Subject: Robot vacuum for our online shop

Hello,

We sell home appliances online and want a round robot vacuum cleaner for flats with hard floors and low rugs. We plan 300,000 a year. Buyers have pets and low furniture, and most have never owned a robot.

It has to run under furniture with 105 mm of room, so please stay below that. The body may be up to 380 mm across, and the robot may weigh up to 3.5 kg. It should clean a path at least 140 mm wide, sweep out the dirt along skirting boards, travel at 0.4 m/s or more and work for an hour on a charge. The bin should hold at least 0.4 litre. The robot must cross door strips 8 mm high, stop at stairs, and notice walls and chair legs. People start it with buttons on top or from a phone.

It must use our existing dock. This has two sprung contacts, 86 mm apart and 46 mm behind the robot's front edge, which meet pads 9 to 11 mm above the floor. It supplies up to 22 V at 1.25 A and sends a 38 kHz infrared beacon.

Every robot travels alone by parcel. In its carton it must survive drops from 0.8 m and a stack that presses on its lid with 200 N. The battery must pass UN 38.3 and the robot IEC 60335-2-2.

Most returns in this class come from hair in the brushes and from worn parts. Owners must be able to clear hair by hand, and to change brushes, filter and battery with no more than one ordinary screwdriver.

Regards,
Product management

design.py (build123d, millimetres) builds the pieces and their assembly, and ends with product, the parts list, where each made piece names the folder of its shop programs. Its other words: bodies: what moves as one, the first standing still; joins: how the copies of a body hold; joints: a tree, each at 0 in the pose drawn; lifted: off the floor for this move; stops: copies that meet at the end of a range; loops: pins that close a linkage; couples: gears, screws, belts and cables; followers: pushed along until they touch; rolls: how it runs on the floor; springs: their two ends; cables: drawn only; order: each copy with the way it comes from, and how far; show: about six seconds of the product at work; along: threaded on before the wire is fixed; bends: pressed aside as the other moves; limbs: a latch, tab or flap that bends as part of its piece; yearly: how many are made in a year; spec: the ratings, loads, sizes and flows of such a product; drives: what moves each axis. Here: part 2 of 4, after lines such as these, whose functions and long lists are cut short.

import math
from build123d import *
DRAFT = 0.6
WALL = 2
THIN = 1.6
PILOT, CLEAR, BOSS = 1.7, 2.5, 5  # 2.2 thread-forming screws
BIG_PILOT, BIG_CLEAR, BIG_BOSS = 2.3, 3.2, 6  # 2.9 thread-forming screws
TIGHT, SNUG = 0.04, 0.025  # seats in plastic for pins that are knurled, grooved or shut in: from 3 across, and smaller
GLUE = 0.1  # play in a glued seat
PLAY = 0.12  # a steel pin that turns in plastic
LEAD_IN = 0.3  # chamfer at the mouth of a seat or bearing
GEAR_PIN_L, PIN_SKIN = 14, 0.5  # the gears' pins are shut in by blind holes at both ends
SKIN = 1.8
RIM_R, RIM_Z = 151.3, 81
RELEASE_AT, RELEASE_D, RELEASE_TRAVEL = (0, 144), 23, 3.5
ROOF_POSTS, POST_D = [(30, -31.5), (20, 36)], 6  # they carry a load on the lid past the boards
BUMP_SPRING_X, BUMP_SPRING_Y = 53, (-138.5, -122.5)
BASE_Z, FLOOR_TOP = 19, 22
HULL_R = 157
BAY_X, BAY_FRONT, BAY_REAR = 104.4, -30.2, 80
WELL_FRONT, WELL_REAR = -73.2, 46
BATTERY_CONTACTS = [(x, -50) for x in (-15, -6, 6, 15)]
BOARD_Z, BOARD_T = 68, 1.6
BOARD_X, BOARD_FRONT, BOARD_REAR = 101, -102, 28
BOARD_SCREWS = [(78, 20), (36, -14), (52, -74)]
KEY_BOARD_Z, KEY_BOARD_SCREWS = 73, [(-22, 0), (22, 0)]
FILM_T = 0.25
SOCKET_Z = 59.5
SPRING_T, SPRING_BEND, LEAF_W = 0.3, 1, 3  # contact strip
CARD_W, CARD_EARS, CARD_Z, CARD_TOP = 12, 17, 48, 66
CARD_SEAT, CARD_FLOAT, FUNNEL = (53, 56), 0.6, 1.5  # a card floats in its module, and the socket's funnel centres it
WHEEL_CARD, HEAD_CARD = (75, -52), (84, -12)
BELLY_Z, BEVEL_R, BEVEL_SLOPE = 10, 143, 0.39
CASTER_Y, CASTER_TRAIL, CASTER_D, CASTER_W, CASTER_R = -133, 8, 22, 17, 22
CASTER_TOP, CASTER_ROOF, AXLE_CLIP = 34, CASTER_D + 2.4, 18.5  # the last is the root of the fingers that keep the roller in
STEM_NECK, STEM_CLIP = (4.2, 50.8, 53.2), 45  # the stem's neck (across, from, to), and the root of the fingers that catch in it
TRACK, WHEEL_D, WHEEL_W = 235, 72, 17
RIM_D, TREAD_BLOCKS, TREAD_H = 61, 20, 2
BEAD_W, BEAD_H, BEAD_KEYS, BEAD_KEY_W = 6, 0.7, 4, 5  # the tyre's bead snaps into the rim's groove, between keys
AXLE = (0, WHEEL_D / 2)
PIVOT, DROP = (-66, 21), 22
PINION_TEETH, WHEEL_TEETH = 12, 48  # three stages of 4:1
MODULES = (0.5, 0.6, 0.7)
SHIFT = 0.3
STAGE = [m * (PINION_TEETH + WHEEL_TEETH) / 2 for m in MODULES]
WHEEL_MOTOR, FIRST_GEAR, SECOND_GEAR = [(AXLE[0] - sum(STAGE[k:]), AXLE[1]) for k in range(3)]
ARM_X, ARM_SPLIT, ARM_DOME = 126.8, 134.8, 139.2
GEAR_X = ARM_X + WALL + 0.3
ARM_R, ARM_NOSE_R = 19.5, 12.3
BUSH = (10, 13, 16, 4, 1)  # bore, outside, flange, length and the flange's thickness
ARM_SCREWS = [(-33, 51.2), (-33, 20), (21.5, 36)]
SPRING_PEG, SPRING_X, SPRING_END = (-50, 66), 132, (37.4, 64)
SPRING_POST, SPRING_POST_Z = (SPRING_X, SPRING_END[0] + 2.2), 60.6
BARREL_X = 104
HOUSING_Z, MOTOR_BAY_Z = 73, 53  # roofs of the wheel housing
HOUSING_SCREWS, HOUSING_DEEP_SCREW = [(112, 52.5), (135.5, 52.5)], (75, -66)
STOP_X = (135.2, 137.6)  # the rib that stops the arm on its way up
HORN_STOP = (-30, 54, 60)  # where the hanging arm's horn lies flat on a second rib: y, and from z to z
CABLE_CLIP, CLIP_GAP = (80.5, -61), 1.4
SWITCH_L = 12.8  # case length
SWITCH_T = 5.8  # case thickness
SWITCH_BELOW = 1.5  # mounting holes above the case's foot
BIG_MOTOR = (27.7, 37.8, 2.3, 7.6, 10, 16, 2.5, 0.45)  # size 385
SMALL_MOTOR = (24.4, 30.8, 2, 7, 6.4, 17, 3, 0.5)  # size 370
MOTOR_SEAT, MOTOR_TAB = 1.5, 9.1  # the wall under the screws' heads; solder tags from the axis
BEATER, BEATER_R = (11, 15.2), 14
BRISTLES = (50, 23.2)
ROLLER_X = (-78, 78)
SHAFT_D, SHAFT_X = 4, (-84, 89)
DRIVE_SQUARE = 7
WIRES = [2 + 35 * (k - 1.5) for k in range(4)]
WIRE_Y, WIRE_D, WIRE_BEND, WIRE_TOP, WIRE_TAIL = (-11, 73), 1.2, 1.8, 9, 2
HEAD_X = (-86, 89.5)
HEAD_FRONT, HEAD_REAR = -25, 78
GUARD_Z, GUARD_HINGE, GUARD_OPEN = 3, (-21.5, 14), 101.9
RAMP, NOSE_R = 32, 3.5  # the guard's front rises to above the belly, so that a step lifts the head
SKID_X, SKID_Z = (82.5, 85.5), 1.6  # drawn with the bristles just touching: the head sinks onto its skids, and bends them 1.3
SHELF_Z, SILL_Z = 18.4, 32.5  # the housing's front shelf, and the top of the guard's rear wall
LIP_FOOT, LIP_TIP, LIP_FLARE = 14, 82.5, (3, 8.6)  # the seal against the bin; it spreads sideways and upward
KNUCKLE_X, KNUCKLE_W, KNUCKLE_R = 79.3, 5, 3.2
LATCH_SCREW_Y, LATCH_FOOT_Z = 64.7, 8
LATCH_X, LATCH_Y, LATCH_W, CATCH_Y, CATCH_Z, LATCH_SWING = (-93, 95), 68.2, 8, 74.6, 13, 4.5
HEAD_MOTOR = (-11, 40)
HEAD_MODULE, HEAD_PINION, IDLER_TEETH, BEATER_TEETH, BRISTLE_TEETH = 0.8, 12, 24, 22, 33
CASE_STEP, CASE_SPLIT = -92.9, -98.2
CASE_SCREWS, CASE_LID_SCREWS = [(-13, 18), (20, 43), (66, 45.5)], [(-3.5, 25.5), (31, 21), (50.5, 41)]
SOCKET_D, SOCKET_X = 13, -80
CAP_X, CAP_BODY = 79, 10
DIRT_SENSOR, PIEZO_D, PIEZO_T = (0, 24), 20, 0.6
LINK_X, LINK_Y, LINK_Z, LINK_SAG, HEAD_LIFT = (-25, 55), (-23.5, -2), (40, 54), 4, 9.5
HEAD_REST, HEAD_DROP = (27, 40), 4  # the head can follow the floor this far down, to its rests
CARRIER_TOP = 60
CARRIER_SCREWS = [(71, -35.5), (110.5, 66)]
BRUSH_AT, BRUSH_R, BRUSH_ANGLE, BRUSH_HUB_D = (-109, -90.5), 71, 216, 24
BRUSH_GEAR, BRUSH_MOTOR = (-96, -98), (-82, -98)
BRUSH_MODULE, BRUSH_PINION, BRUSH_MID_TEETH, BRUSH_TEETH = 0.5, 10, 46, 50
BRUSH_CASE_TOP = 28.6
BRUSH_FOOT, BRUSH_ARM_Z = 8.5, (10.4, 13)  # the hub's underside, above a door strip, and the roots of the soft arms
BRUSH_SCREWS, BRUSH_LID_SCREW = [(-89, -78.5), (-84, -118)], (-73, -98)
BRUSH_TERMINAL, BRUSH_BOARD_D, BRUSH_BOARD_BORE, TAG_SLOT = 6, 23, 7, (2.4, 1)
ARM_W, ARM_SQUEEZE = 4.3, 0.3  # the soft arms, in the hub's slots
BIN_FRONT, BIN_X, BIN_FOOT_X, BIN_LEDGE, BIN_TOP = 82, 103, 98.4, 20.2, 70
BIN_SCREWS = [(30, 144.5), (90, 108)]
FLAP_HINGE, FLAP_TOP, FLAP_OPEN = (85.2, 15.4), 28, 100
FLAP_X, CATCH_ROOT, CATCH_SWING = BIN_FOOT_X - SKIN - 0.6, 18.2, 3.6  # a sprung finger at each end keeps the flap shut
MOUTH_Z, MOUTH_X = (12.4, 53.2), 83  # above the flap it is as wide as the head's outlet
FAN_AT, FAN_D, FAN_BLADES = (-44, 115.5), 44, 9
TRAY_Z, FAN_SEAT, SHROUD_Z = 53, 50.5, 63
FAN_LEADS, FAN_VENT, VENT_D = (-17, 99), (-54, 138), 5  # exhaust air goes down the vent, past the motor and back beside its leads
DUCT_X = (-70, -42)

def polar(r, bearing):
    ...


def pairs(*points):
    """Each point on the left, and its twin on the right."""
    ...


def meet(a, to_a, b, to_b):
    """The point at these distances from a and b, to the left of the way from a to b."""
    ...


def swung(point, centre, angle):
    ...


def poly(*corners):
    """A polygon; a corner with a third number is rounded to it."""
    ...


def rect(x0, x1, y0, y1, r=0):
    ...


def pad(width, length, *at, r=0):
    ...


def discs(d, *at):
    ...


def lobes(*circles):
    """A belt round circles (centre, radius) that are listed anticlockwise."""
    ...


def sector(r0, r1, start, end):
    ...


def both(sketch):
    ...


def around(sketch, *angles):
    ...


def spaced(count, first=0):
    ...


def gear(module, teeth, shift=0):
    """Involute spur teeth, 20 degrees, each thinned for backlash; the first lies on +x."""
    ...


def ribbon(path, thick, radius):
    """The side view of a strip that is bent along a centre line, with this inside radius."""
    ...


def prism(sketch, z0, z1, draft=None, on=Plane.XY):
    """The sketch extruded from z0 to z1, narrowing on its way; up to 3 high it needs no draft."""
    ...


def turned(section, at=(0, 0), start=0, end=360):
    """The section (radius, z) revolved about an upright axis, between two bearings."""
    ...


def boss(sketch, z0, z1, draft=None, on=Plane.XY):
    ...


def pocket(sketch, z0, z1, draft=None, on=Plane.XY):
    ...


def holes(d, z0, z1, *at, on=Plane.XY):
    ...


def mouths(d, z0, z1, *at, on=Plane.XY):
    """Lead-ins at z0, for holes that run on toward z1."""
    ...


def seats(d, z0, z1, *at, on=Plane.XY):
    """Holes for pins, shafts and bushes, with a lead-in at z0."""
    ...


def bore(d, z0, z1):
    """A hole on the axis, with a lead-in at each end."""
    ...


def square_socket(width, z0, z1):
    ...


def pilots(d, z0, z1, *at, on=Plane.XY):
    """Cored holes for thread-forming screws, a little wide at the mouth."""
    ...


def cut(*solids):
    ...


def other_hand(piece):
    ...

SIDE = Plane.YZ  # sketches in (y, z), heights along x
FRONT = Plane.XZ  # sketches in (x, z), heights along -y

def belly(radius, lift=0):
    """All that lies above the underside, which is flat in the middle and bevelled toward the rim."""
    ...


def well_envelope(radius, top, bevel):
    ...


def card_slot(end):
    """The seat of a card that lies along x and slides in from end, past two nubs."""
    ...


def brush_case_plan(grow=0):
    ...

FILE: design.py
LEAVES = BATTERY_CONTACTS + [(BRUSH_MOTOR[0] + s * BRUSH_TERMINAL, BRUSH_MOTOR[1] + 12) for s in (1, -1)]
BOARD_SIDE = [(BOARD_X, BOARD_REAR), (BOARD_X, -55), (90, -55), (90, -69), (BOARD_X, -69), (BOARD_X, -92), (91, BOARD_FRONT)]
BOARD_OUTLINE = BOARD_SIDE + [(-x, y) for x, y in BOARD_SIDE[::-1]]
KEY_BOARD_OUTLINE = [(-27, -10), (-12, -30), (12, -30), (27, -10), (27, 10), (12, 30), (-12, 30), (-27, 10)]
CARD_SIDE = [(CARD_EARS, CARD_Z), (CARD_EARS, CARD_SEAT[0] - 0.15), (CARD_W, CARD_SEAT[0] - 0.15), (CARD_W, CARD_SEAT[1] + 0.15), (CARD_EARS, CARD_SEAT[1] + 0.15), (CARD_EARS, SOCKET_Z - 1),
             (CARD_W, SOCKET_Z - 1), (CARD_W, CARD_TOP - 1.2), (CARD_W - 2.4, CARD_TOP)]  # width at each height
CARD_OUTLINE = [(side * w / 2, z - CARD_Z) for side in (1, -1) for w, z in CARD_SIDE[::side]]
LEAF_SLOT, CARD_WAYS, KEY_LEAD_Y = (LEAF_W + 0.6, 1), [2.54 * (k - 1.5) for k in range(4)], 13
CARD_NETS, CARD_HOLES = "A B SIGNAL SWITCH A B +3V3 GND", [(x, y) for y in (1.8, 4.2) for x in CARD_WAYS]  # for the module's leads; A and B feed its motor
ENCODER_D, ENCODER_BORE, ENCODER_T = 26, 3.4, 1
ENCODER_NETS, ENCODER_HOLES = "B +3V3 GND SIGNAL A", [polar(10.4, bearing) for bearing in range(50, 131, 20)]
FILM_OUTLINE = [(-66, -70), (-24, -70), (-24, -42), (24, -42), (24, -70), (66, -70), (66, -38), (72, -30), (72, 14), (-72, 14), (-72, -30), (-66, -38)]


def make_main_board():
    with BuildPart() as part:
        boss(poly(*BOARD_OUTLINE), 0, BOARD_T)
        holes(CLEAR, 0, BOARD_T, *pairs(*BOARD_SCREWS))
        holes(POST_D + 1.5, 0, BOARD_T, *pairs(ROOF_POSTS[0]))
        pocket(pad(*LEAF_SLOT, *LEAVES, r=0.49), 0, BOARD_T)
    return part.part


def make_key_board():
    with BuildPart() as part:
        boss(poly(*KEY_BOARD_OUTLINE), 0, BOARD_T)
        holes(CLEAR, 0, BOARD_T, *KEY_BOARD_SCREWS)
    return part.part


def make_module_card():
    with BuildPart() as part:
        boss(poly(*CARD_OUTLINE), 0, BOARD_T)
    return part.part


def make_encoder_board():
    with BuildPart() as part:
        boss(discs(ENCODER_D) - discs(ENCODER_BORE) - discs(3, (0, MOTOR_TAB), (0, -MOTOR_TAB)), 0, ENCODER_T)
    return part.part


def make_brush_board():
    with BuildPart() as part:
        boss(discs(BRUSH_BOARD_D) - discs(BRUSH_BOARD_BORE) - pad(*TAG_SLOT, (0, MOTOR_TAB), (0, -MOTOR_TAB), r=0.49), 0, BOARD_T)
    return part.part


def make_film():
    with BuildPart() as part:
        boss(poly(*FILM_OUTLINE) - discs(BOSS + 0.8, *pairs(BOARD_SCREWS[1])) - discs(POST_D + 1.5, *pairs(ROOF_POSTS[0])), 0, FILM_T)
    return part.part


# Gears


def spur(module, teeth, shift, z0, z1, hub=5):
    """A gear; a large one is cored to a web from its face at z1."""
    boss(gear(module, teeth, shift), z0, z1, 0)
    if (inner := module * (teeth - 8)) > hub + 4:
        pocket(discs(inner) - discs(hub), z1, z0 + math.copysign(2, z1 - z0))


PINION_W = BIG_MOTOR[3] - WALL - 0.3  # a flat ram presses a pinion flush with the end of its shaft


def make_pinion():
    with BuildPart() as part:
        spur(MODULES[0], PINION_TEETH, SHIFT, 0, PINION_W)
        seats(BIG_MOTOR[2] - 0.02, PINION_W, 0)
    return part.part


def make_first_gear():
    with BuildPart() as part:
        spur(MODULES[0], WHEEL_TEETH, -SHIFT, 3.6, 0)
        spur(MODULES[1], PINION_TEETH, SHIFT, 3.6, ARM_DOME - GEAR_X - 0.3)
        bore(2 + PLAY, 0, ARM_DOME - GEAR_X - 0.3)
    return part.part


def make_second_gear():
    with BuildPart() as part:
        spur(MODULES[2], PINION_TEETH, SHIFT, 0, 5.6)
        spur(MODULES[1], WHEEL_TEETH, -SHIFT, 5.6, ARM_DOME - GEAR_X - 0.3)
        bore(2 + PLAY, 0, ARM_DOME - GEAR_X - 0.3)
    return part.part


def make_output_gear():
    with BuildPart() as part:
        spur(MODULES[2], WHEEL_TEETH, -SHIFT, 0, 4.6, hub=9)
        boss(discs(7.6), 4.6, 5.4)
        boss(discs(9.9), 0, -4.6, 0)
        boss(pad(DRIVE_SQUARE, DRIVE_SQUARE, r=0.6), -4.6, -9.8)
        seats(SHAFT_D - TIGHT, -9.8, -3)
        pocket(discs(SHAFT_D + 0.3), 5.4, -3)
    return part.part


# Wheel modules


def arm_plan(grow=0):
    return lobes((WHEEL_MOTOR, ARM_NOSE_R + grow), (AXLE, ARM_R + grow))


def make_wheel_arm():
    floor, ears = ARM_X + WALL, discs(BOSS, *ARM_SCREWS)
    neck = lobes((PIVOT, 4.2), (WHEEL_MOTOR, ARM_NOSE_R - 0.3)) - arm_plan(-1)
    stop, _, top = HORN_STOP
    horn = lobes((WHEEL_MOTOR, 8), (SPRING_PEG, 3.5)) + poly(WHEEL_MOTOR, swung((stop, top - 25), PIVOT, DROP), swung((stop, top), PIVOT, DROP), (SPRING_PEG[0] - 1.5, SPRING_PEG[1] + 3))
    with BuildPart() as part:
        boss(arm_plan() + ears, ARM_X, ARM_SPLIT, 1, SIDE)
        pocket(arm_plan(-1.4) - ears, ARM_SPLIT, floor, on=SIDE)
        boss(neck + (horn - arm_plan(-1)), floor, ARM_X, 1, SIDE)
        # Gussets on both faces of the neck carry a side load on the wheel into the barrel
        boss((neck - discs(BIG_MOTOR[0] + 0.6, WHEEL_MOTOR)) & discs(17, PIVOT), ARM_X, 118, on=SIDE)
        boss((neck - discs(10.8, PIVOT)) & rect(PIVOT[0] - 2, 0, PIVOT[1] - 0.4, 50), floor, ARM_SPLIT - 0.4, on=SIDE)  # its toe passes the lug on the way in
        boss(discs(7.4, PIVOT), ARM_X, BARREL_X, on=SIDE)
        boss(discs(4.4, SPRING_PEG), floor, STOP_X[1] + 4, on=SIDE)  # takes the spring and works the drop switch
        boss(lobes((WHEEL_MOTOR, 7.5), ((SPRING_PEG[0] - 0.8, SPRING_PEG[1]), 2.5)) - arm_plan(-1), floor, SPRING_X - 0.8, 1.5, SIDE)  # braces it, up to the spring's hook, against a pull on the wheel
        boss(discs(BUSH[2] + 4, AXLE), ARM_X, ARM_X - WALL, on=SIDE)
        holes(BUSH[2] + 0.2, floor, floor - BUSH[4], AXLE, on=SIDE)  # the bush stops on its flange
        seats(BUSH[1] - 0.1, floor - BUSH[4], ARM_X - WALL, AXLE, on=SIDE)
        boss(discs(4.6, FIRST_GEAR, SECOND_GEAR) - discs(BIG_MOTOR[0] + 0.2, WHEEL_MOTOR), ARM_X, ARM_X - 0.6, on=SIDE)  # pads behind the pins' blind holes
        holes(3 - TIGHT, 113.5, 119, PIVOT, on=SIDE)
        pocket(discs(3 - TIGHT, PIVOT), 113.5, BARREL_X, -DRAFT, SIDE)
        mouths(3.15, BARREL_X, floor, PIVOT, on=SIDE)
        pocket(discs(3 - TIGHT, PIVOT), 119, floor, -DRAFT, SIDE)
        seats(BIG_MOTOR[4] + 0.1, ARM_X, floor, WHEEL_MOTOR, on=SIDE)
        holes(2.8, ARM_X, floor, *motor_screws(WHEEL_MOTOR), on=SIDE)
        holes(5.3, ARM_X + MOTOR_SEAT, floor, *motor_screws(WHEEL_MOTOR), on=SIDE)
        seats(2 - SNUG, floor, ARM_X + PIN_SKIN, FIRST_GEAR, SECOND_GEAR, on=SIDE)
        pilots(PILOT, ARM_SPLIT, ARM_X + 1.2, *ARM_SCREWS, on=SIDE)
    return part.part


def make_right_wheel_arm():
    return other_hand(make_wheel_arm())


def make_arm_lid():
    dome = lambda grow: lobes((FIRST_GEAR, 5.4 + grow), (SECOND_GEAR, 15.4 + grow))
    pin_end = ARM_X + PIN_SKIN + GEAR_PIN_L + 0.2
    with BuildPart() as part:
        boss(arm_plan() + discs(BOSS, *ARM_SCREWS), ARM_SPLIT, ARM_SPLIT + THIN, on=SIDE)
        boss(dome(1.4) - discs(4.8, *ARM_SCREWS), ARM_SPLIT + THIN, ARM_DOME + 1.8, on=SIDE)
        boss(discs(8, AXLE), ARM_SPLIT + THIN, 143, on=SIDE)
        boss(pad(4, 5, (AXLE[0] - 4, AXLE[1])), ARM_SPLIT + THIN, ARM_DOME + 1.8, on=SIDE)
        pocket(dome(0), ARM_SPLIT, ARM_DOME, on=SIDE)
        # Spigots at both ends centre the lid; the deeper one, at the motor's end, pilots it before it meets the pins
        spigot = arm_plan(-1.5) - arm_plan(-2.6)
        boss(spigot & rect(-80, WHEEL_MOTOR[0] + 4, 0, 80), ARM_SPLIT, ARM_SPLIT - 3, 4, SIDE)
        boss(spigot & rect(AXLE[0], 40, 0, 80), ARM_SPLIT, ARM_SPLIT - 0.8, 12, SIDE)
        seats(SHAFT_D + PLAY, ARM_SPLIT, 143, AXLE, on=SIDE)
        boss(discs(4.4, FIRST_GEAR, SECOND_GEAR), ARM_DOME + 1.8, pin_end + PIN_SKIN + 0.2, on=SIDE)
        seats(2 - SNUG, ARM_DOME, pin_end, FIRST_GEAR, SECOND_GEAR, on=SIDE)
        holes(CLEAR, ARM_SPLIT, ARM_SPLIT + THIN, *ARM_SCREWS, on=SIDE)
    return part.part


def make_right_arm_lid():
    return other_hand(make_arm_lid())


DROPPED_PEG = swung(SPRING_PEG, PIVOT, -DROP)
SWITCH_AT = (DROPPED_PEG[0] + 8.95, DROPPED_PEG[1] + 4.4)  # a hanging wheel turns the lever 22 degrees: 8 past its latest click, 6 short of its limit


def make_wheel_housing():
    wall, gap = 1.5, 0.4
    inner, front, rear, bay = BAY_X + WALL + gap, WELL_FRONT + gap, WELL_REAR - gap, BAY_FRONT - WALL - gap
    radius, roof = HULL_R - 2.2 - gap, MOTOR_BAY_Z + wall
    (stop, low, _), back, seat = HORN_STOP, SWITCH_AT[0] + SWITCH_BELOW, SWITCH_AT[1] - SWITCH_L / 2
    x0, x1 = STOP_X[1], STOP_X[1] + SWITCH_T
    notch = WHEEL_CARD[0] + BOARD_T / 2 + CARD_FLOAT + 0.3
    with BuildPart() as part:
        add(prism(rect(inner, 170, front, rear), BASE_Z, HOUSING_Z + wall) & well_envelope(radius, HOUSING_Z + wall, 2.6))
        boss(poly((70, front), (110, front), (110, bay), (notch, bay), (notch, -40), (70, -40)), BASE_Z, roof)
        cut(prism(rect(inner + wall, 170, front + WALL, rear - WALL) + rect(90, 120, bay, rear - WALL), BASE_Z, HOUSING_Z) & well_envelope(radius - WALL, HOUSING_Z, 1.8))
        pocket(rect(60, 112, front + WALL, bay - wall), BASE_Z, MOTOR_BAY_Z)
        # Lugs for the pivot pin, the ribs that stop the arm, and the post for the spring
        lugs = rect(BARREL_X - 3.6, BARREL_X - 0.3, front + 0.6, PIVOT[0] + 3.4) + rect(ARM_X + WALL + 0.3, ARM_X + 6.4, front + 0.6, PIVOT[0] + 3.4)
        boss(lugs, BASE_Z - 1.5, PIVOT[1] + 3.4)
        add(prism(rect(ARM_X + WALL - 0.1, 150, front + 0.6, PIVOT[0]), HOUSING_Z, PIVOT[1] + 3.4) & well_envelope(radius - 1, HOUSING_Z, 1.8))  # a corner post carries the outer lug up to the roof
        pocket(rect(BARREL_X - 5.6, BARREL_X + 1, -80, PIVOT[0] + 4.6) + rect(ARM_X + 1, 150, PIVOT[0] - 3.1, PIVOT[0] + 4.6), HOUSING_Z + wall, PIVOT[1] + 3.4)  # the mould reaches the lugs here
        boss(rect(ARM_X + 6, 150, front + 0.6, PIVOT[0] + 3.4) & discs(2 * radius - 2), PIVOT[1] + 1.4, PIVOT[1] + 3.4)  # ties the outer lug to the side wall
        boss(rect(BARREL_X - 9.5, BARREL_X - 7.3, front + 1, PIVOT[0] - 2.3), MOTOR_BAY_Z, PIVOT[1] + 3.4)  # stiffens the front wall at the inner lug
        holes(3 + PLAY, 95, ARM_X + 5.8, PIVOT, on=SIDE)
        boss(rect(*STOP_X, DROPPED_PEG[0] + 2.8, 6), HOUSING_Z, AXLE[1] + ARM_R)
        add(prism(rect(ARM_X - 0.2, ARM_X + WALL + 0.2, stop - 0.17, 6), HOUSING_Z, low) - prism(poly((stop + 8, low), (stop + 16, low + 2), (10, low + 2), (10, low)), ARM_X - 1, ARM_X + 3, 0, SIDE))
        boss(discs(4.6, SPRING_POST), HOUSING_Z, SPRING_POST_Z)
        boss(rect(SPRING_X - 1, SPRING_X + 1, SPRING_POST[1] + 1.5, rear - 1), HOUSING_Z, SPRING_END[1] + 1.2)
        pilots(PILOT, SPRING_POST_Z, HOUSING_Z - 3, SPRING_POST)
        # The drop switch's cradle, open to the lever, the terminals and the top
        boss(rect(x0 - 1, x1 + 1.7, back - 4.6, back + 1.7), HOUSING_Z, seat - 1.1)
        pocket(rect(x0 - 0.05, x1 + 0.05, back - 13, back), seat, HOUSING_Z + wall, -DRAFT)
        pocket(rect(x0 + 1.9, x1 - 1.9, back - 1, back + 5), seat - 1.1, HOUSING_Z + wall, -DRAFT)
        # Ears, the seat of the card, and a clip for the motor's cable
        boss(Sketch([rect(x - 3.8, x + 3.8, rear - wall, y + 3.8, 1.4) for x, y in HOUSING_SCREWS]), BASE_Z, BASE_Z - WALL)
        holes(BIG_CLEAR, BASE_Z - WALL, roof, *HOUSING_SCREWS, HOUSING_DEEP_SCREW)
        boss(pad(7.6, CARD_EARS + 4, WHEEL_CARD), roof, CARD_SEAT[1])
        pocket(Pos(*WHEEL_CARD) * Rot(Z=90) * card_slot(14), *CARD_SEAT)
        boss(pad(1.4, 3, *[(CABLE_CLIP[0] + s * (CLIP_GAP + 1.3) / 2, CABLE_CLIP[1]) for s in (1, -1)]), MOTOR_BAY_Z, 45)
    return part.part


def make_right_wheel_housing():
    return other_hand(make_wheel_housing())


def bead_plan(play):
    keys = around(pad(2 * WHEEL_D, BEAD_KEY_W + 2 * play), *spaced(BEAD_KEYS)[: BEAD_KEYS // 2])
    return discs(RIM_D + 2) - discs(RIM_D - 2 * BEAD_H) - keys


def make_hub():
    """z runs outboard from the wheel's middle."""
    half, r = WHEEL_W / 2, RIM_D / 2
    with BuildPart() as part:
        add(turned(poly((2, -2), (4.3, -2), (4.4, -half), (r + 1.5, -half, 0.6), (r + 1.5, 1 - half), (r, 1 - half), (r, half - 0.5), (r - 2.8, half - 0.5), (r - 3, 3 - half), (6.6, 3 - half), (6.4, 6.8), (2, 6.8))))
        pocket(bead_plan(0), -BEAD_W / 2, BEAD_W / 2, 0)
        boss(around(rect(6, r - 1.5, -0.9, 0.9), *spaced(6)), 3 - half, 5)
        square_socket(DRIVE_SQUARE + 0.1, 6.8, 1.6)
        boss(discs(4.2), -2, 1.6, 0)
        seats(SHAFT_D - TIGHT, -2, 1.6)
    return part.part


def make_tyre():
    half, r = WHEEL_W / 2, WHEEL_D / 2
    pitch = 360 / TREAD_BLOCKS
    with BuildPart() as part:
        boss(discs(WHEEL_D - 2 * TREAD_H), -half, half, 0)
        for first, z in ((0, half), (pitch / 2, -half)):
            boss(around(sector(r - TREAD_H - 0.5, r, -0.3 * pitch, 0.3 * pitch), *spaced(TREAD_BLOCKS, first)), 0, z, 0)
        holes(RIM_D, -half, half)
        boss(bead_plan(0.03), 0.05 - BEAD_W / 2, BEAD_W / 2 - 0.05, 0)
        holes(RIM_D + 3.1, -half, 1 - half)
    return part.part


def stud(head_d, head_h, d, length):
    with BuildPart() as part:
        add(turned(poly((0, -head_h), (head_d / 2, -head_h, 0.4), (head_d / 2, 0), (d / 2, 0), (d / 2, length - 0.4), (d / 2 - 0.4, length), (0, length))))
    return part.part


AXLE_PIN, CASTER_STEM = (8, 1.5, SHAFT_D, 27), (9, 1.6, 5, 31)  # head diameter and height, shank diameter and length


def make_axle():
    return stud(*AXLE_PIN)


def coil(d, wire, length):
    with BuildPart() as part:
        boss(discs(d) - discs(d - 2 * wire), 0, length, 0)
    return part.part


WHEEL_SPRING = (6, 0.7, math.dist(SPRING_PEG, SPRING_END) - 2.2)  # outside, wire, fitted length between peg and post; the hooks that go on round both aren't drawn
BUMP_SPRING = (5, 0.45, BUMP_SPRING_Y[1] - BUMP_SPRING_Y[0])

RELEASE_SPRING = (7, 0.6, RIM_Z - 2.2 - TRAY_Z - THIN)


def make_wheel_spring():
    return coil(*WHEEL_SPRING)


def make_bump_spring():
    return coil(*BUMP_SPRING)


def make_release_spring():
    return coil(*RELEASE_SPRING)


# Caster


def make_caster_stem():
    neck, low, high = STEM_NECK
    with BuildPart() as part:
        add(stud(*CASTER_STEM))
        pocket(discs(CASTER_STEM[0]) - discs(neck), low - CASTER_ROOF, high - CASTER_ROOF, 0)
    return part.part


def keyhole():
    """The seat of the roller's axle, and the slit behind its finger, in the side view."""
    y, z = CASTER_TRAIL, CASTER_D / 2
    return discs(3 + 2 * PLAY, (y, z)) + rect(y - 1.55, y - 0.45, z, AXLE_CLIP)


def make_caster_fork():
    r, roof, y, z = CASTER_R, CASTER_ROOF, CASTER_TRAIL, CASTER_D / 2
    room = lambda grow: rect(-CASTER_W / 2 - 0.5 - grow, CASTER_W / 2 + 0.5 + grow, -5 - grow, CASTER_TRAIL + CASTER_D / 2 + 0.8 + grow, 5 + grow)
    with BuildPart() as part:
        add(outer := turned(poly((0, 7), (13, 7, 8), (r - 0.2, 15, 6), (r, roof + WALL), (0, roof + WALL))))
        cut(turned(poly((0, 8.8), (12.3, 8.8, 6.2), (r - 2, 15.8, 4.2), (r - 1.8, roof + WALL), (0, roof + WALL))))
        add(prism(room(1.9), 7, roof + WALL) & outer)
        pocket(room(0.15), 7, roof)
        boss(discs(9.4), roof + WALL, CASTER_TOP - 0.1)
        seats(CASTER_STEM[2] - TIGHT, roof, CASTER_TOP)
        # The axle pops out of keyholes; the front jaw of each is a finger between two slits, and catches 0.4
        pocket(keyhole(), -r, r, 0, SIDE)
        pocket(poly((y - 1.9, 6.9), (y + 1.7, 6.9), (y + 1.62, z), (y - 0.95, z), (y - 1, z - 2)), -11, 11, 0, SIDE)
        pocket(both(rect(10.6, 12.7, y - 4.1, y + 1.8) + rect(8, 11, y - 4.1, y - 2.85)), 6.9, AXLE_CLIP)
    return part.part


def make_caster_roller():
    half, r = CASTER_W / 2, CASTER_D / 2
    with BuildPart() as part:
        with BuildSketch(Plane.XZ):
            with BuildLine():
                ThreePointArc((r - 3.4, -half), (r, 0), (r - 3.4, half))
                Polyline((r - 3.4, half), (0, half), (0, -half), (r - 3.4, -half))
            make_face()
        revolve(axis=Axis.Z)
        for side in (1, -1):
            pocket(discs(13) - discs(6), side * half, side, 1)
            pocket(discs(3 - TIGHT), side * 4, side * half, -DRAFT)
        holes(3 - TIGHT, -4, 4)
        mouths(3, half, 0)
    return part.part


# Cleaning head

REDUCER = (HEAD_MOTOR[0] + STAGE[0], HEAD_MOTOR[1])
FRONT_IDLER = meet(REDUCER, HEAD_MODULE * ((HEAD_PINION + IDLER_TEETH) / 2 + SHIFT), BEATER, HEAD_MODULE * (IDLER_TEETH + BEATER_TEETH) / 2)
REAR_IDLER = meet(FRONT_IDLER, HEAD_MODULE * IDLER_TEETH, BRISTLES, HEAD_MODULE * (IDLER_TEETH + BRISTLE_TEETH) / 2)
CASE_FLOOR = HEAD_X[0] - WALL
LINK_L = math.hypot(LINK_Y[1] - LINK_Y[0], LINK_SAG)
LINK_ANGLE = -math.degrees(math.asin(LINK_SAG / LINK_L))
ARCH, HOOD = [(-5.5, 25.9), (44.7, 48.2)], [(-8.1, 27.6), (44.1, 50.8)]  # the corners of the roof over both rollers, inside and outside
SENSOR_SLOPE = math.degrees(math.atan2(ARCH[1][1] - ARCH[0][1], ARCH[1][0] - ARCH[0][0]))
SENSOR_PLACE = Pos(*DIRT_SENSOR, ARCH[0][1] + (DIRT_SENSOR[1] - ARCH[0][0]) * math.tan(math.radians(SENSOR_SLOPE))) * Rot(X=SENSOR_SLOPE)


def motor_screws(at, motor=BIG_MOTOR):
    return [(at[0], at[1] + s * motor[5] / 2) for s in (1, -1)]


def link_lugs(y0, y1):
    return rect(LINK_X[0] - 3.7, LINK_X[0] - 0.2, y0, y1) + rect(LINK_X[1] + 0.2, LINK_X[1] + 3.7, y0, y1)


def make_head_housing():
    (x0, x1), (knee, brow), foot = HEAD_X, ARCH, GUARD_Z + WALL
    outer = poly((HOOD[0][0], foot), (*HOOD[0], 19), (*HOOD[1], 27.6), (90, HOOD[1][1]), (90, foot))
    outer += poly((HOOD[0][0] - 0.1, foot), (HOOD[0][0] - 0.25, SHELF_Z + 1), (knee[0], SHELF_Z + 1), (knee[0], foot))
    inner = poly((knee[0] - 0.2, foot), (*knee, 16.5), (*brow, 25), (95, brow[1]), (95, foot))
    (hy, hz), r = GUARD_HINGE, KNUCKLE_R
    with BuildPart() as part:
        add(prism(outer, x0 - 4, x1 + 1, 0, SIDE) & prism(rect(x0 - 4, x1, -30, HEAD_REAR), foot, 55))
        boss(rect(x0 - 4, x1 - 0.2, HEAD_FRONT, knee[0]), SHELF_Z, SHELF_Z + WALL)
        boss(link_lugs(LINK_Y[1] - 4, LINK_Y[1] + 4.5), 20, LINK_Z[1])
        for (y, z), root, way in zip(CASE_SCREWS, (SHELF_Z, 36), (-1, 1)):
            boss(rect(x0 - 4, x0 + 9, y - 2.3, y + 2.3), root, z + way * 2.4)
        boss(rect(x1 - 1.5, BAY_X - 1, HEAD_REST[0] - 4, HEAD_REST[0] + 4), HEAD_REST[1], HEAD_REST[1] + WALL)
        boss(poly((x1 - 1.5, HEAD_REST[1]), (BAY_X - 4.5, HEAD_REST[1]), (x1 - 1.5, HEAD_REST[1] - 7)), -HEAD_REST[0] - 0.8, -HEAD_REST[0] + 0.8, 0, FRONT)
        cut(prism(inner, x0, x1, 0, SIDE) & prism(rect(x0 + THIN, x1 - WALL, -30, 96), foot, 55))
        boss(rect(x0 + 1, x0 + 9, CASE_SCREWS[2][0] - 2.3, CASE_SCREWS[2][0] + 2.3), brow[1] + 1, CASE_SCREWS[2][1] - 2.4)
        pocket(rect(x0 - 5, x0, -40, 90), 0, 60, 0)
        # Hinge lugs for the guard, and the ledges that its latches catch on
        for side in (1, -1):
            boss(poly((hy - r - 0.2, SHELF_Z + 1), (hy - r, hz - r, r - 0.1), (hy + r, hz - r, r - 0.1), (hy + r + 0.2, SHELF_Z + 1)), side * (KNUCKLE_X - 0.3), side * (KNUCKLE_X - 4.3), 0, SIDE)
        for root, x in zip((x0 + 1, x1 - 1), LATCH_X):
            boss(rect(CATCH_Y, HEAD_REAR - 0.2, CATCH_Z - 2.4, CATCH_Z), root, x + math.copysign(LATCH_W / 2, x), on=SIDE)
        holes(2 + PLAY, -KNUCKLE_X, KNUCKLE_X, GUARD_HINGE, on=SIDE)
        holes(3 + PLAY, -40, 70, *[(LINK_Y[1], z - LINK_SAG) for z in LINK_Z], on=SIDE)
        holes(SOCKET_D + 1, x0, x0 + 3, BEATER, BRISTLES, on=SIDE)
        pilots(PILOT, x0, x0 + 8, *CASE_SCREWS, on=SIDE)
        for y, z in (BEATER, BRISTLES):
            pocket(rect(x1 - 4, x1 + 1, y - CAP_BODY / 2 - 0.3, y + CAP_BODY / 2 + 0.3), foot, z + CAP_BODY / 2 + 0.05)
        # The dirt sensor lies flush in the roof, where the rollers throw the grit, and is free behind
        cut(SENSOR_PLACE * prism(discs(PIEZO_D + 0.2), PIEZO_T, -0.2, -SENSOR_SLOPE - 1))
        pocket(discs(PIEZO_D - 5, DIRT_SENSOR), SENSOR_PLACE.position.Z + 8, SENSOR_PLACE.position.Z - 4)
    return part.part


def make_head_seal():
    """A collar in the head's outlet, with a lip that wipes the bin's face as the head rises and sinks."""
    roof, (wide, high) = ARCH[1][1], LIP_FLARE
    lean = lambda z: (z - GUARD_Z - WALL) * math.tan(math.radians(DRAFT))

    def funnel(foot, *sections):
        with BuildPart() as solid:
            for y, side, top in sections:
                x0, x1, z = HEAD_X[0] + THIN - side, HEAD_X[1] - WALL + side, roof + top
                with BuildSketch(FRONT.offset(-y)):
                    Polygon((x0 + lean(foot), foot), (x1 - lean(foot), foot), (x1 - lean(z), z), (x0 + lean(z), z), align=None)
            loft(ruled=True)
        return solid.part

    with BuildPart() as part:
        add(funnel(LIP_FOOT, (HEAD_REAR - 4, 0, 0), (HEAD_REAR, 0, 0), (LIP_TIP - 0.8, wide + 0.7, high + 0.7), (LIP_TIP, wide + 0.3, high + 0.3)))
        cut(funnel(LIP_FOOT - 1, (HEAD_REAR - 4, -1, -1), (HEAD_REAR + 0.6, -1, -1), (LIP_TIP, wide, high)))
    return part.part


def case_plan(grow=0):
    return lobes(*[(at, r + grow) for at, r in ((HEAD_MOTOR, 12.3), (BEATER, 12), (BRISTLES, 16.3), (REAR_IDLER, 13), (REDUCER, 14.5))])


def make_gear_case():
    posts = discs(BOSS, *CASE_LID_SCREWS)
    with BuildPart() as part:
        boss(case_plan(), CASE_SPLIT, HEAD_X[0], on=SIDE)
        boss(lobes((CASE_SCREWS[0], 3.6), ((-3, 27), 6)) + lobes((CASE_SCREWS[2], 3.6), ((54, 32), 7)), HEAD_X[0], CASE_FLOOR, on=SIDE)
        pocket(case_plan(-1.4) - posts, CASE_SPLIT, CASE_FLOOR, on=SIDE)
        boss(discs(SOCKET_D + 3.4, BEATER, BRISTLES), CASE_FLOOR, CASE_STEP + 0.3, on=SIDE)  # collars keep the roller gears in mesh when the rollers are out
        holes(SOCKET_D + 0.2, HEAD_X[0], CASE_FLOOR, BEATER, BRISTLES, on=SIDE)
        pocket(discs(SOCKET_D + 0.2, BEATER, BRISTLES), CASE_FLOOR, CASE_STEP + 0.3, -DRAFT, SIDE)
        mouths(SOCKET_D + 0.3, CASE_STEP + 0.3, CASE_FLOOR, BEATER, BRISTLES, on=SIDE)
        boss(discs(4.6, REDUCER) - discs(BIG_MOTOR[0] + 0.2, HEAD_MOTOR), HEAD_X[0], HEAD_X[0] + 0.6, on=SIDE)  # a pad behind this pin; the housing backs the other two
        seats(BIG_MOTOR[4] + 0.1, HEAD_X[0], CASE_FLOOR, HEAD_MOTOR, on=SIDE)
        holes(2.8, HEAD_X[0], CASE_FLOOR, *motor_screws(HEAD_MOTOR), on=SIDE)
        holes(5.3, HEAD_X[0] - MOTOR_SEAT, CASE_FLOOR, *motor_screws(HEAD_MOTOR), on=SIDE)
        holes(CLEAR, HEAD_X[0], CASE_FLOOR, *CASE_SCREWS, on=SIDE)
        seats(2 - SNUG, CASE_FLOOR, HEAD_X[0] - PIN_SKIN, REDUCER, FRONT_IDLER, REAR_IDLER, on=SIDE)
        pilots(PILOT, CASE_SPLIT, CASE_SPLIT + 7, *CASE_LID_SCREWS, on=SIDE)
    return part.part


def make_gear_lid():
    face, pin_end = CASE_SPLIT - SKIN, HEAD_X[0] - PIN_SKIN - GEAR_PIN_L - 0.15
    with BuildPart() as part:
        boss(case_plan(), CASE_SPLIT, face, on=SIDE)
        boss(discs(4.4, (HEAD_REST[0], HEAD_REST[1] + 2.2)), face, 1 - BAY_X, 0, SIDE)
        spigot = case_plan(-1.5) - case_plan(-2.6)  # it pilots the lid before pins and journals enter
        boss(spigot & (rect(-30, -7, 0, 80) + rect(20, 30, 0, 20)), CASE_SPLIT, CASE_SPLIT + 3, 4, SIDE)
        seats(5 + PLAY, CASE_SPLIT, face, BEATER, BRISTLES, on=SIDE)
        boss(discs(4.4, REDUCER, FRONT_IDLER, REAR_IDLER), face, pin_end - PIN_SKIN, on=SIDE)
        seats(2 - SNUG, CASE_SPLIT, pin_end, REDUCER, FRONT_IDLER, REAR_IDLER, on=SIDE)
        holes(CLEAR, CASE_SPLIT, face, *CASE_LID_SCREWS, on=SIDE)
        holes(4.6, face + 0.6, face, *CASE_LID_SCREWS, on=SIDE)
    return part.part


STEP, STACK = CASE_FLOOR - CASE_STEP, CASE_FLOOR - CASE_SPLIT - 0.3  # from the case's floor to the two faces of the roller gears


def make_reducer_gear():
    with BuildPart() as part:
        spur(MODULES[0], WHEEL_TEETH, -SHIFT, 4, 0.3)
        spur(HEAD_MODULE, HEAD_PINION, SHIFT, 4, STACK)
        bore(2 + PLAY, 0.3, STACK)
    return part.part


def make_idler():
    with BuildPart() as part:
        spur(HEAD_MODULE, IDLER_TEETH, 0, STEP, STACK)
        boss(discs(4), STEP, 0.3)
        bore(2 + PLAY, 0.3, STACK)
    return part.part


def socket_gear(teeth):
    mouth = CASE_FLOOR - SOCKET_X
    with BuildPart() as part:
        boss(gear(HEAD_MODULE, teeth), STEP, STACK, 0)
        if teeth > 30:
            pocket(discs(HEAD_MODULE * (teeth - 7)) - discs(SOCKET_D - 3), STACK, STEP + 2)
        boss(discs(SOCKET_D + 0.1), STEP, mouth, 0.55)
        boss(discs(5), STACK, STACK + 2.4)
        chamfer(part.faces().sort_by(Axis.Z)[-1].edges(), LEAD_IN)
        square_socket(DRIVE_SQUARE + 0.16, mouth, mouth + 5)
        pocket(discs(7), mouth + 5, STACK - 2.2)
    return part.part


def make_beater_gear():
    return socket_gear(BEATER_TEETH)


def make_bristle_gear():
    return socket_gear(BRISTLE_TEETH)


# The rollers' pieces lie along z, which is x in the robot


def make_roller_shaft():
    with BuildPart() as part:
        boss(discs(SHAFT_D), *SHAFT_X, 0)
        chamfer(part.edges().filter_by(GeomType.CIRCLE), 0.4)
    return part.part


def make_drive_key():
    with BuildPart() as part:
        boss(discs(14), ROLLER_X[0], SOCKET_X + 0.3)
        boss(pad(DRIVE_SQUARE, DRIVE_SQUARE, r=0.7), SOCKET_X + 0.3, SOCKET_X - 4.7)
        seats(SHAFT_D - TIGHT, ROLLER_X[0], SOCKET_X - 5)
    return part.part


def bays():
    """The stretches of a roller between the guard's wires."""
    return list(zip([ROLLER_X[0] + 0.5] + [x + 2 for x in WIRES], [x - 2 for x in WIRES] + [ROLLER_X[1] - 0.5]))


def make_beater():
    with BuildPart() as part:
        boss(discs(9), *ROLLER_X, 0)
        for z0, z1 in bays():
            boss(around(poly((4, -0.9), (BEATER_R - 0.02, -0.5), (BEATER_R - 0.02, 0.5), (4, 0.9)), *spaced(6)), z0, z1, 0)
        holes(SHAFT_D, *ROLLER_X)
    return part.part


def make_bristle_core():
    with BuildPart() as part:
        boss(around(poly((0, -3.2), (9, -3), (9, 3), (0, 3.2)), *spaced(4)), *ROLLER_X, 0)
        pocket(around(rect(6.2, 9.5, -1.5 - GLUE / 2, 1.5 + GLUE / 2), *spaced(4)), ROLLER_X[0] + 1.5, ROLLER_X[1] - 1.5, 0)
        holes(SHAFT_D, *ROLLER_X)
        for end in ROLLER_X:  # draft on both ends
            pocket(poly((0, end), (10, end * 0.998), (10, end * 1.1), (-10, end * 1.1), (-10, end * 0.998)), -10, 10, 0, SIDE)
    return part.part


def make_bristle_strip():
    with BuildPart() as part:
        boss(rect(6.2, 9.6, -1.5, 1.5), ROLLER_X[0] + 1.6, ROLLER_X[1] - 1.6, 0)
        tufts = []
        for z0, z1 in bays():
            count = round((z1 - z0) / 3.3)
            for k in range(count):
                z, way = z0 + 2.6 + k * (z1 - z0 - 5.2) / (count - 1), Vector(1, 0.62 * (-1) ** k)
                tufts.append(Solid.make_cone(0.7, 2.2, 14.2, Plane((8.9, 0.3 * (-1) ** k, z), z_dir=way)))
        add(tufts)
    return part.part


def bearing_cap(d):
    with BuildPart() as part:
        boss(discs(d), CAP_X + 3, CAP_X)
        pocket(discs(d - 3) - discs(8), CAP_X, CAP_X + 1.3)
        boss(pad(CAP_BODY, CAP_BODY, r=2), CAP_X + 3, SHAFT_X[1] + 2)
        pocket(discs(SHAFT_D + 0.3), CAP_X, SHAFT_X[1] + 0.3)
    return part.part


def make_beater_cap():
    return bearing_cap(22)


def make_bristle_cap():
    return bearing_cap(32)


def make_guard():
    top, (hy, hz), (x0, x1), r = GUARD_Z + WALL, GUARD_HINGE, HEAD_X, KNUCKLE_R
    posts, tenons, screws = [(x, y) for x in WIRES for y in WIRE_Y], [(x, LATCH_Y) for x in LATCH_X], [(x, LATCH_SCREW_Y) for x in LATCH_X]
    frame = poly((x0 + 0.5, -8), (100.5, -8), (100.5, 70.8), (x1, 70.8), (x1, HEAD_REAR), (x0 - 1.5, HEAD_REAR), (x0 - 1.5, 70.8), (-98.5, 70.8), (-98.5, 62), (x0 + 0.5, 62))
    middle, run = GUARD_Z + WALL / 2, 1 / math.tan(math.radians(RAMP))
    nose = (hy - NOSE_R + WALL / 2, hz - (NOSE_R - WALL / 2) * math.tan(math.radians(45 - RAMP / 2)))
    on_ramp = lambda z: (nose[0] + run * (nose[1] - z), z)
    heel = on_ramp(middle)[0] - 0.3
    with BuildPart() as part:
        boss(frame - rect(ROLLER_X[0] - 0.5, CAP_X + 3.3, -7, 70, 1.5) - pad(4, 34, (94, 35), r=1.5), GUARD_Z, top)
        boss(ribbon([(nose[0], hz + 0.5), nose, on_ramp(middle), (-8, middle)], WALL, NOSE_R - WALL), x0 + 0.5, 100.5, 0, SIDE)
        pocket(both(rect(KNUCKLE_X - 4.8, KNUCKLE_X, HEAD_FRONT - 1, hy + r + 1)), hz + 1, GUARD_Z)  # room for the housing's lugs
        boss(rect(x0 + 3.1, x1 - 3.5, 75.5, 77.3), top, SILL_Z)
        boss(discs(4, *posts) + pad(3, 2.4, *[(x, 75.2) for x in WIRES]), top, WIRE_TOP)
        boss(pad(LATCH_W + 2.8, 4.4, *tenons), top, top + 2)
        boss(discs(BOSS, *screws), top, LATCH_FOOT_Z)
        for y, z in (BEATER, BRISTLES):  # saddles under the bearing caps
            boss(rect(CAP_X + 3.3, CAP_X + 5.3, y - 5, y + 5), top, z - CAP_BODY / 2 - 0.05)
        for side in (1, -1):
            ends = side * KNUCKLE_X, side * (KNUCKLE_X + KNUCKLE_W)
            add(prism(lobes((GUARD_HINGE, r), (on_ramp(7), 0.7)), *ends, 0, SIDE) & prism(rect(*ends, HEAD_FRONT - 5, 0), top, hz + r + 1))
            seats(2 - SNUG, *ends[::-1], GUARD_HINGE, on=SIDE)
            boss(poly((heel - 0.5 * run, GUARD_Z + 0.5), (heel + (GUARD_Z - SKID_Z) * run, SKID_Z, 4), (HEAD_REAR - 4, SKID_Z, 4), (HEAD_REAR - 1, GUARD_Z + 0.5)), *[side * x for x in SKID_X], 0, SIDE)
        holes(WIRE_D + 0.1, GUARD_Z, WIRE_TOP, *posts)
        pocket(Sketch([rect(x - 0.9, x + 0.9, *WIRE_Y) for x in WIRES]), GUARD_Z, GUARD_Z + 1)
        for x, y in posts:  # room for the wires' bends
            pocket(rect(x - 0.9, x + 0.9, y, y + math.copysign(1.5, 30 - y)) + discs(1.8, (x, y)), GUARD_Z, top - 0.1, 2)
        pocket(pad(LATCH_W + 0.15, 1.55, *tenons), GUARD_Z, top + 2)
        holes(PILOT, GUARD_Z, LATCH_FOOT_Z, *screws)
    return part.part


def make_guard_wire(swaged=True):
    """A staple; its ends are swaged flat over the guard's posts."""
    (y0, y1), z = WIRE_Y, GUARD_Z + 1 - WIRE_D / 2
    with BuildPart() as part:
        with BuildLine(SIDE) as path:
            FilletPolyline((y0, WIRE_TOP), (y0, z), (y1, z), (y1, WIRE_TOP), radius=WIRE_BEND)
        with BuildSketch(Plane((0, y0, WIRE_TOP))):
            Circle(WIRE_D / 2)
        sweep(path=path.line)
        boss(pad(2.05, 0.55, (0, y0), (0, y1)) if swaged else discs(WIRE_D, (0, y0), (0, y1)), WIRE_TOP, WIRE_TOP + WIRE_TAIL)
    return part.part


def make_guard_latch():
    """A hairpin: one leg stands in the guard and is screwed down by its foot, the other has the barb and the thumb pad."""
    y0, y1 = LATCH_Y - 0.7, LATCH_Y + 0.7
    with BuildPart() as part:
        side = poly((y0, GUARD_Z), (y1, GUARD_Z), (y1, 26.6, 0.6), (70.3, 26.6, 0.6), (72.4, CATCH_Z), (73.6, 4.4), (72.8, 4.4), (72.8, 3.4), (74.4, 2.4), (79, 2.4), (79, 4.4), (75.3, 4.4), (CATCH_Y - 0.2, CATCH_Z + 0.12), (CATCH_Y + 0.7, CATCH_Z + 0.2), (CATCH_Y + 0.7, CATCH_Z + 0.7), (73.9, 16.5), (72.1, 28.3, 2), (y0, 28.3, 2))
        boss(side + rect(LATCH_SCREW_Y - 2.4, y1, LATCH_FOOT_Z, LATCH_FOOT_Z + THIN), -LATCH_W / 2, LATCH_W / 2, 0, SIDE)
        holes(CLEAR, LATCH_FOOT_Z, LATCH_FOOT_Z + THIN, (0, LATCH_SCREW_Y))
    return part.part


def make_lift_link():
    """The pivot on the carrier is the origin; the link runs along +y."""
    x0, x1 = LINK_X
    with BuildPart() as part:
        boss(rect(x0 + 0.5, x1 - 0.5, 0, LINK_L) - pad(22, 9, (x0 + 26, LINK_L / 2), (x1 - 26, LINK_L / 2), r=3), -1.2, 1.2)
        for end, way in ((x0, 1), (x1, -1)):
            boss(discs(6.2, (0, 0), (LINK_L, 0)), end, end + way * 10, 0, SIDE)
            seats(3 - TIGHT, end, end + way * 8, (0, 0), (LINK_L, 0), on=SIDE)
    return part.part


def make_head_carrier():
    x, front, rear = BAY_X - 0.5, BAY_FRONT + 0.3, BIN_FRONT + 0.4
    foot, (cx, cy) = BASE_Z - WALL, HEAD_CARD
    with BuildPart() as part:
        boss(rect(-x, x, front, rear), foot, CARRIER_TOP)
        pocket(rect(WALL - x, x - WALL, front + 2.6, 100), foot, CARRIER_TOP)
        boss(link_lugs(front + 1, LINK_Y[0] + 4), CARRIER_TOP, LINK_Z[0] - 4)
        boss(poly((cx - 11, cy - 4), (x - 1, cy - 6.5), (x - 1, cy + 6.5), (cx - 11, cy + 4)), *CARD_SEAT)
        boss(rect(x - 3.2, x - 1, cy - 6.2, cy + 6.2), CARD_SEAT[1], CARRIER_TOP)
        (fx, fy), (rx, ry) = CARRIER_SCREWS
        boss(both(rect(fx - 3.8, fx + 3.8, fy - 3.6, front + 1, 0.8) + rect(x - 1, rx + 3.8, ry - 3.8, ry + 3.8, 0.8)), BASE_Z, foot)
        holes(BIG_CLEAR, foot, BASE_Z, *pairs(*CARRIER_SCREWS))
        holes(3 + PLAY, -40, 70, *[(LINK_Y[0], z) for z in LINK_Z], on=SIDE)
        pocket(both(rect(x - 4, x + 1, LINK_Y[0] - 3.4, LINK_Y[0] + 4.5)), CARRIER_TOP, LINK_Z[0] - 4)
        pocket(both(rect(x - 4, x + 1, HEAD_REST[0] - 6, HEAD_REST[0] + 6)), CARRIER_TOP, HEAD_REST[1] - HEAD_DROP)
        pocket(both(rect(x - 4, x + 1, HEAD_REST[0], 100)), CARRIER_TOP, CARRIER_TOP - 10)  # the head's rests come in this way
        pocket(Pos(*HEAD_CARD) * Rot(Z=180) * card_slot(14), *CARD_SEAT)
    return part.part


# Side brush

BRUSH_LOW, BRUSH_HIGH = (BASE_Z + 0.2, 22.3), (23, 26.4)  # the two gear planes
BRUSH_ROOF, BRUSH_STUB = BRUSH_CASE_TOP - THIN, (12.4, 15.3)
BRUSH_SEAT = BRUSH_FOOT + 2.6  # under the head of the brush's screw
TUFT_ROOT, TUFT_OUT, TUFT_Z, TUFT_DROOP = 34, 42, 4.8, math.tan(math.radians(13))  # free, the tips would hang 2.5 under the floor


def make_brush_case():
    post = discs(4.6, BRUSH_LID_SCREW)
    with BuildPart() as part:
        boss(brush_case_plan(), BASE_Z, BRUSH_CASE_TOP)
        pocket(brush_case_plan(-1.4) - post, BASE_Z, BRUSH_ROOF)
        boss(discs(5.4, BRUSH_AT), BRUSH_ROOF, BRUSH_LOW[1] + 0.15)
        seats(3 + PLAY, BRUSH_LOW[1] + 0.15, BRUSH_CASE_TOP, BRUSH_AT)
        seats(2 - SNUG, BRUSH_ROOF, BRUSH_CASE_TOP - PIN_SKIN, BRUSH_GEAR)
        seats(SMALL_MOTOR[4] + 0.1, BRUSH_CASE_TOP, BRUSH_ROOF, BRUSH_MOTOR)
        holes(SMALL_MOTOR[6] + 0.3, BRUSH_ROOF, BRUSH_CASE_TOP, *motor_screws(BRUSH_MOTOR, SMALL_MOTOR))
        pilots(PILOT, BASE_Z, BRUSH_ROOF - 1, BRUSH_LID_SCREW)
    return part.part


def make_brush_lid():
    under = BASE_Z - THIN
    with BuildPart() as part:
        boss(brush_case_plan() + [lobes((at, 3.3), (BRUSH_MOTOR, 7)) for at in BRUSH_SCREWS], under, BASE_Z)
        boss(discs(29.6, BRUSH_AT) - discs(26.6, BRUSH_AT), under, BELLY_Z + 3.7)  # reaches into the cover's opening, above the soft arms
        boss(discs(11.4, BRUSH_AT), under, BRUSH_STUB[1] + 0.3)
        seats(8 + PLAY, BASE_Z, BELLY_Z, BRUSH_AT)
        seats(2 - SNUG, BASE_Z, under + PIN_SKIN, BRUSH_GEAR)
        holes(CLEAR, under, BASE_Z, *BRUSH_SCREWS, BRUSH_LID_SCREW)
    return part.part


BRUSH_BORE = 5 / 64 * IN  # a stock drill, a little tight on the motor's shaft
BRUSH_PINION_W = SMALL_MOTOR[3] - BRUSH_CASE_TOP + BRUSH_HIGH[1]


def make_brush_pinion():
    with BuildPart() as part:
        spur(BRUSH_MODULE, BRUSH_PINION, SHIFT, 0, BRUSH_PINION_W)
        seats(BRUSH_BORE, BRUSH_PINION_W, 0)
    return part.part


def make_brush_mid_gear():
    with BuildPart() as part:
        spur(BRUSH_MODULE, BRUSH_PINION, SHIFT, BRUSH_LOW[0], BRUSH_HIGH[0])
        spur(BRUSH_MODULE, BRUSH_MID_TEETH, -SHIFT, *BRUSH_HIGH)
        boss(discs(4.4), BRUSH_HIGH[1], BRUSH_ROOF - 0.15)
        bore(2 + PLAY, BRUSH_LOW[0], BRUSH_ROOF - 0.15)
    return part.part


def make_brush_gear():
    with BuildPart() as part:
        spur(BRUSH_MODULE, BRUSH_TEETH, -SHIFT, *BRUSH_LOW)
        boss(discs(3), BRUSH_LOW[1], BRUSH_CASE_TOP - 0.2, 0)
        boss(discs(8), BRUSH_LOW[0], BRUSH_STUB[1], 0)
        boss(pad(5.8, 5.8, r=0.6), BRUSH_STUB[1], BRUSH_STUB[0])
        pilots(BIG_PILOT, BRUSH_STUB[0], 21)
    return part.part


def make_brush_hub():
    r, top, foot = BRUSH_HUB_D / 2, BRUSH_STUB[1] - 0.1, BRUSH_FOOT
    with BuildPart() as part:
        add(turned(poly((0, foot), (r - 0.2, foot, 2.5), (r, top), (r - 1.5, top), (r - 1.7, foot + THIN, 1.2), (5.4, foot + THIN), (5.3, top), (0, top))))
        square_socket(5.9, top, BRUSH_STUB[0])
        pocket(around(rect(7, r + 1, (ARM_SQUEEZE - ARM_W) / 2, (ARM_W - ARM_SQUEEZE) / 2), *spaced(3)), top, BRUSH_ARM_Z[0], 0)
        holes(BIG_CLEAR, foot, top)
        holes(6.1, foot, BRUSH_SEAT)
    return part.part


def make_brush_tuft():
    """Drawn as the floor bends it."""
    with BuildPart() as part:
        for x, width, thick, z in ((TUFT_ROOT, 2.2, 1.6, TUFT_Z + (TUFT_OUT - TUFT_ROOT) * TUFT_DROOP), (TUFT_OUT, 2.2, 1.6, TUFT_Z), (TUFT_OUT + 8, 4.4, 1.5, TUFT_Z - 8 * TUFT_DROOP), (BRUSH_R, 10, 1.2, 0.6)):
            with BuildSketch(SIDE.offset(x)):
                with Locations((0, z)):
                    Rectangle(width, thick)
        loft(ruled=True)
    return part.part


def make_brush_arm():
    low, high = BRUSH_ARM_Z
    with BuildPart() as part:
        side = poly((5.6, low), (13, low, 6), (TUFT_OUT, TUFT_Z - 1.7), (TUFT_OUT, TUFT_Z + 1.7), (13, high, 6), (5.6, high))
        boss(side, -ARM_W / 2, ARM_W / 2, 0, FRONT)
        boss(rect(6.4, 9.2, low + 0.4, high), -3.6, 3.6, 0, FRONT)
        cut(make_brush_tuft())
    return part.part


# Bin

VOLUTE = (FAN_AT[0] - 1.2, FAN_AT[1] - 1.7)  # the scroll opens clockwise, seen from above
TRAY_R, TUB_R = 153, 160.8
EXHAUST = pad(3.2, 12, *pairs(*[(44 + 4.8 * k, 58.5) for k in range(6)]))  # slots in the rear wall
MOUTH = rect(-FLAP_X - 0.4, FLAP_X + 0.4, MOUTH_Z[0], FLAP_TOP + 0.4) + rect(-MOUTH_X, MOUTH_X, *MOUTH_Z)
WIPER = [(FLAP_HINGE[0] - 2.3 - ahead, z) for ahead, z in ((0, 19.5), (0, 24), (5.5, 29), (6.2, 28.3), (1, 23.5), (1, 19.5))]  # its section
WIPER_X = (HEAD_X[0] + 3.1, HEAD_X[1] - 3.5)


def make_bin_tub():
    plan = lambda x, inset: rect(inset - x, x - inset, BIN_FRONT + inset, 170) & discs(2 * (TUB_R - inset))
    foot = lambda inset: rect(inset - BIN_FOOT_X, BIN_FOOT_X - inset, BIN_FRONT + inset + 0.6, 170) & discs(2 * (TUB_R - inset - 0.6))
    well = lambda grow: lobes((FAN_AT, 14.2 + grow), (FAN_LEADS, VENT_D / 2 + grow)) + lobes((FAN_AT, 14.2 + grow), (FAN_VENT, VENT_D / 2 + grow))
    screws = pairs(*BIN_SCREWS)
    with BuildPart() as part:
        boss(plan(BIN_X, 0), BIN_TOP, BIN_LEDGE)
        add(prism(foot(0), BIN_LEDGE, BELLY_Z) & turned(belly(163, 0.5)))
        pocket(plan(BIN_X, SKIN), BIN_TOP, BIN_LEDGE + SKIN)
        cut(prism(foot(SKIN), BIN_LEDGE + SKIN, BELLY_Z) & turned(belly(163, 0.5 + SKIN + 0.1)))
        add(prism(well(1.9) + discs(8.6, *screws), BELLY_Z + 1, TRAY_Z) & turned(belly(163, 1.5)))
        cut(prism(well(0.3), TRAY_Z, BELLY_Z) & turned(belly(163, 0.5 + WALL)))
        pocket(discs(5.6, *screws), BELLY_Z, TRAY_Z - WALL)
        holes(CLEAR, TRAY_Z - WALL, TRAY_Z, *screws)
        pocket(MOUTH, -BIN_FRONT + 1, -BIN_FRONT - 2.6, 0, FRONT)
        pocket(rect(DUCT_X[0], DUCT_X[1], 135, 170), BIN_TOP, TRAY_Z + 1)
        holes(2 + PLAY, -BIN_X, BIN_X, FLAP_HINGE, on=SIDE)
    return part.part


def make_bin_flap():
    (y, z), x = FLAP_HINGE, FLAP_X
    with BuildPart() as part:
        boss(discs(4.6, FLAP_HINGE) + rect(y - 2.3, y - 0.7, z, FLAP_TOP) + rect(y - 1, y, MOUTH_Z[0] + 0.2, z + 2.3), -x, x, 0, SIDE)
        for side in (1, -1):  # heels that stand on the bin's floor when it is shut
            boss(poly((y, MOUTH_Z[0] + 0.2), (y + 3, z - 3), (y + 5, z - 3), (y + 5, z - 1.6), (y, z + 1)), side * (x - 12), side * (x - 14), 0, SIDE)
            seats(2 - SNUG, side * x, side * (x - 8), FLAP_HINGE, on=SIDE)
        # The fingers' nubs catch 0.4 behind the mouth's edges, on ramps of 45 degrees
        pocket(both(rect(x - 2.4, x - 1.4, CATCH_ROOT, FLAP_TOP)), 2.3 - y, 0.7 - y, 0, FRONT)
        boss(both(poly((x - 1.4, y - 1.3), (x, y - 1.3), (x + 0.8, y - 0.5), (x, y + 0.8), (x - 1.4, y + 0.8))), FLAP_TOP - 1.6, FLAP_TOP)
    return part.part


def make_bin_wiper():
    """It presses on the guard's rear wall, and shuts the gap under the head's outlet."""
    with BuildPart() as part:
        boss(poly(*WIPER), *WIPER_X, 0, SIDE)
    return part.part


def button_guides():
    """Four ribs round the bin button."""
    return pad(1.2, RELEASE_D + 5.4, RELEASE_AT) + pad(RELEASE_D + 11, 1.2, RELEASE_AT)
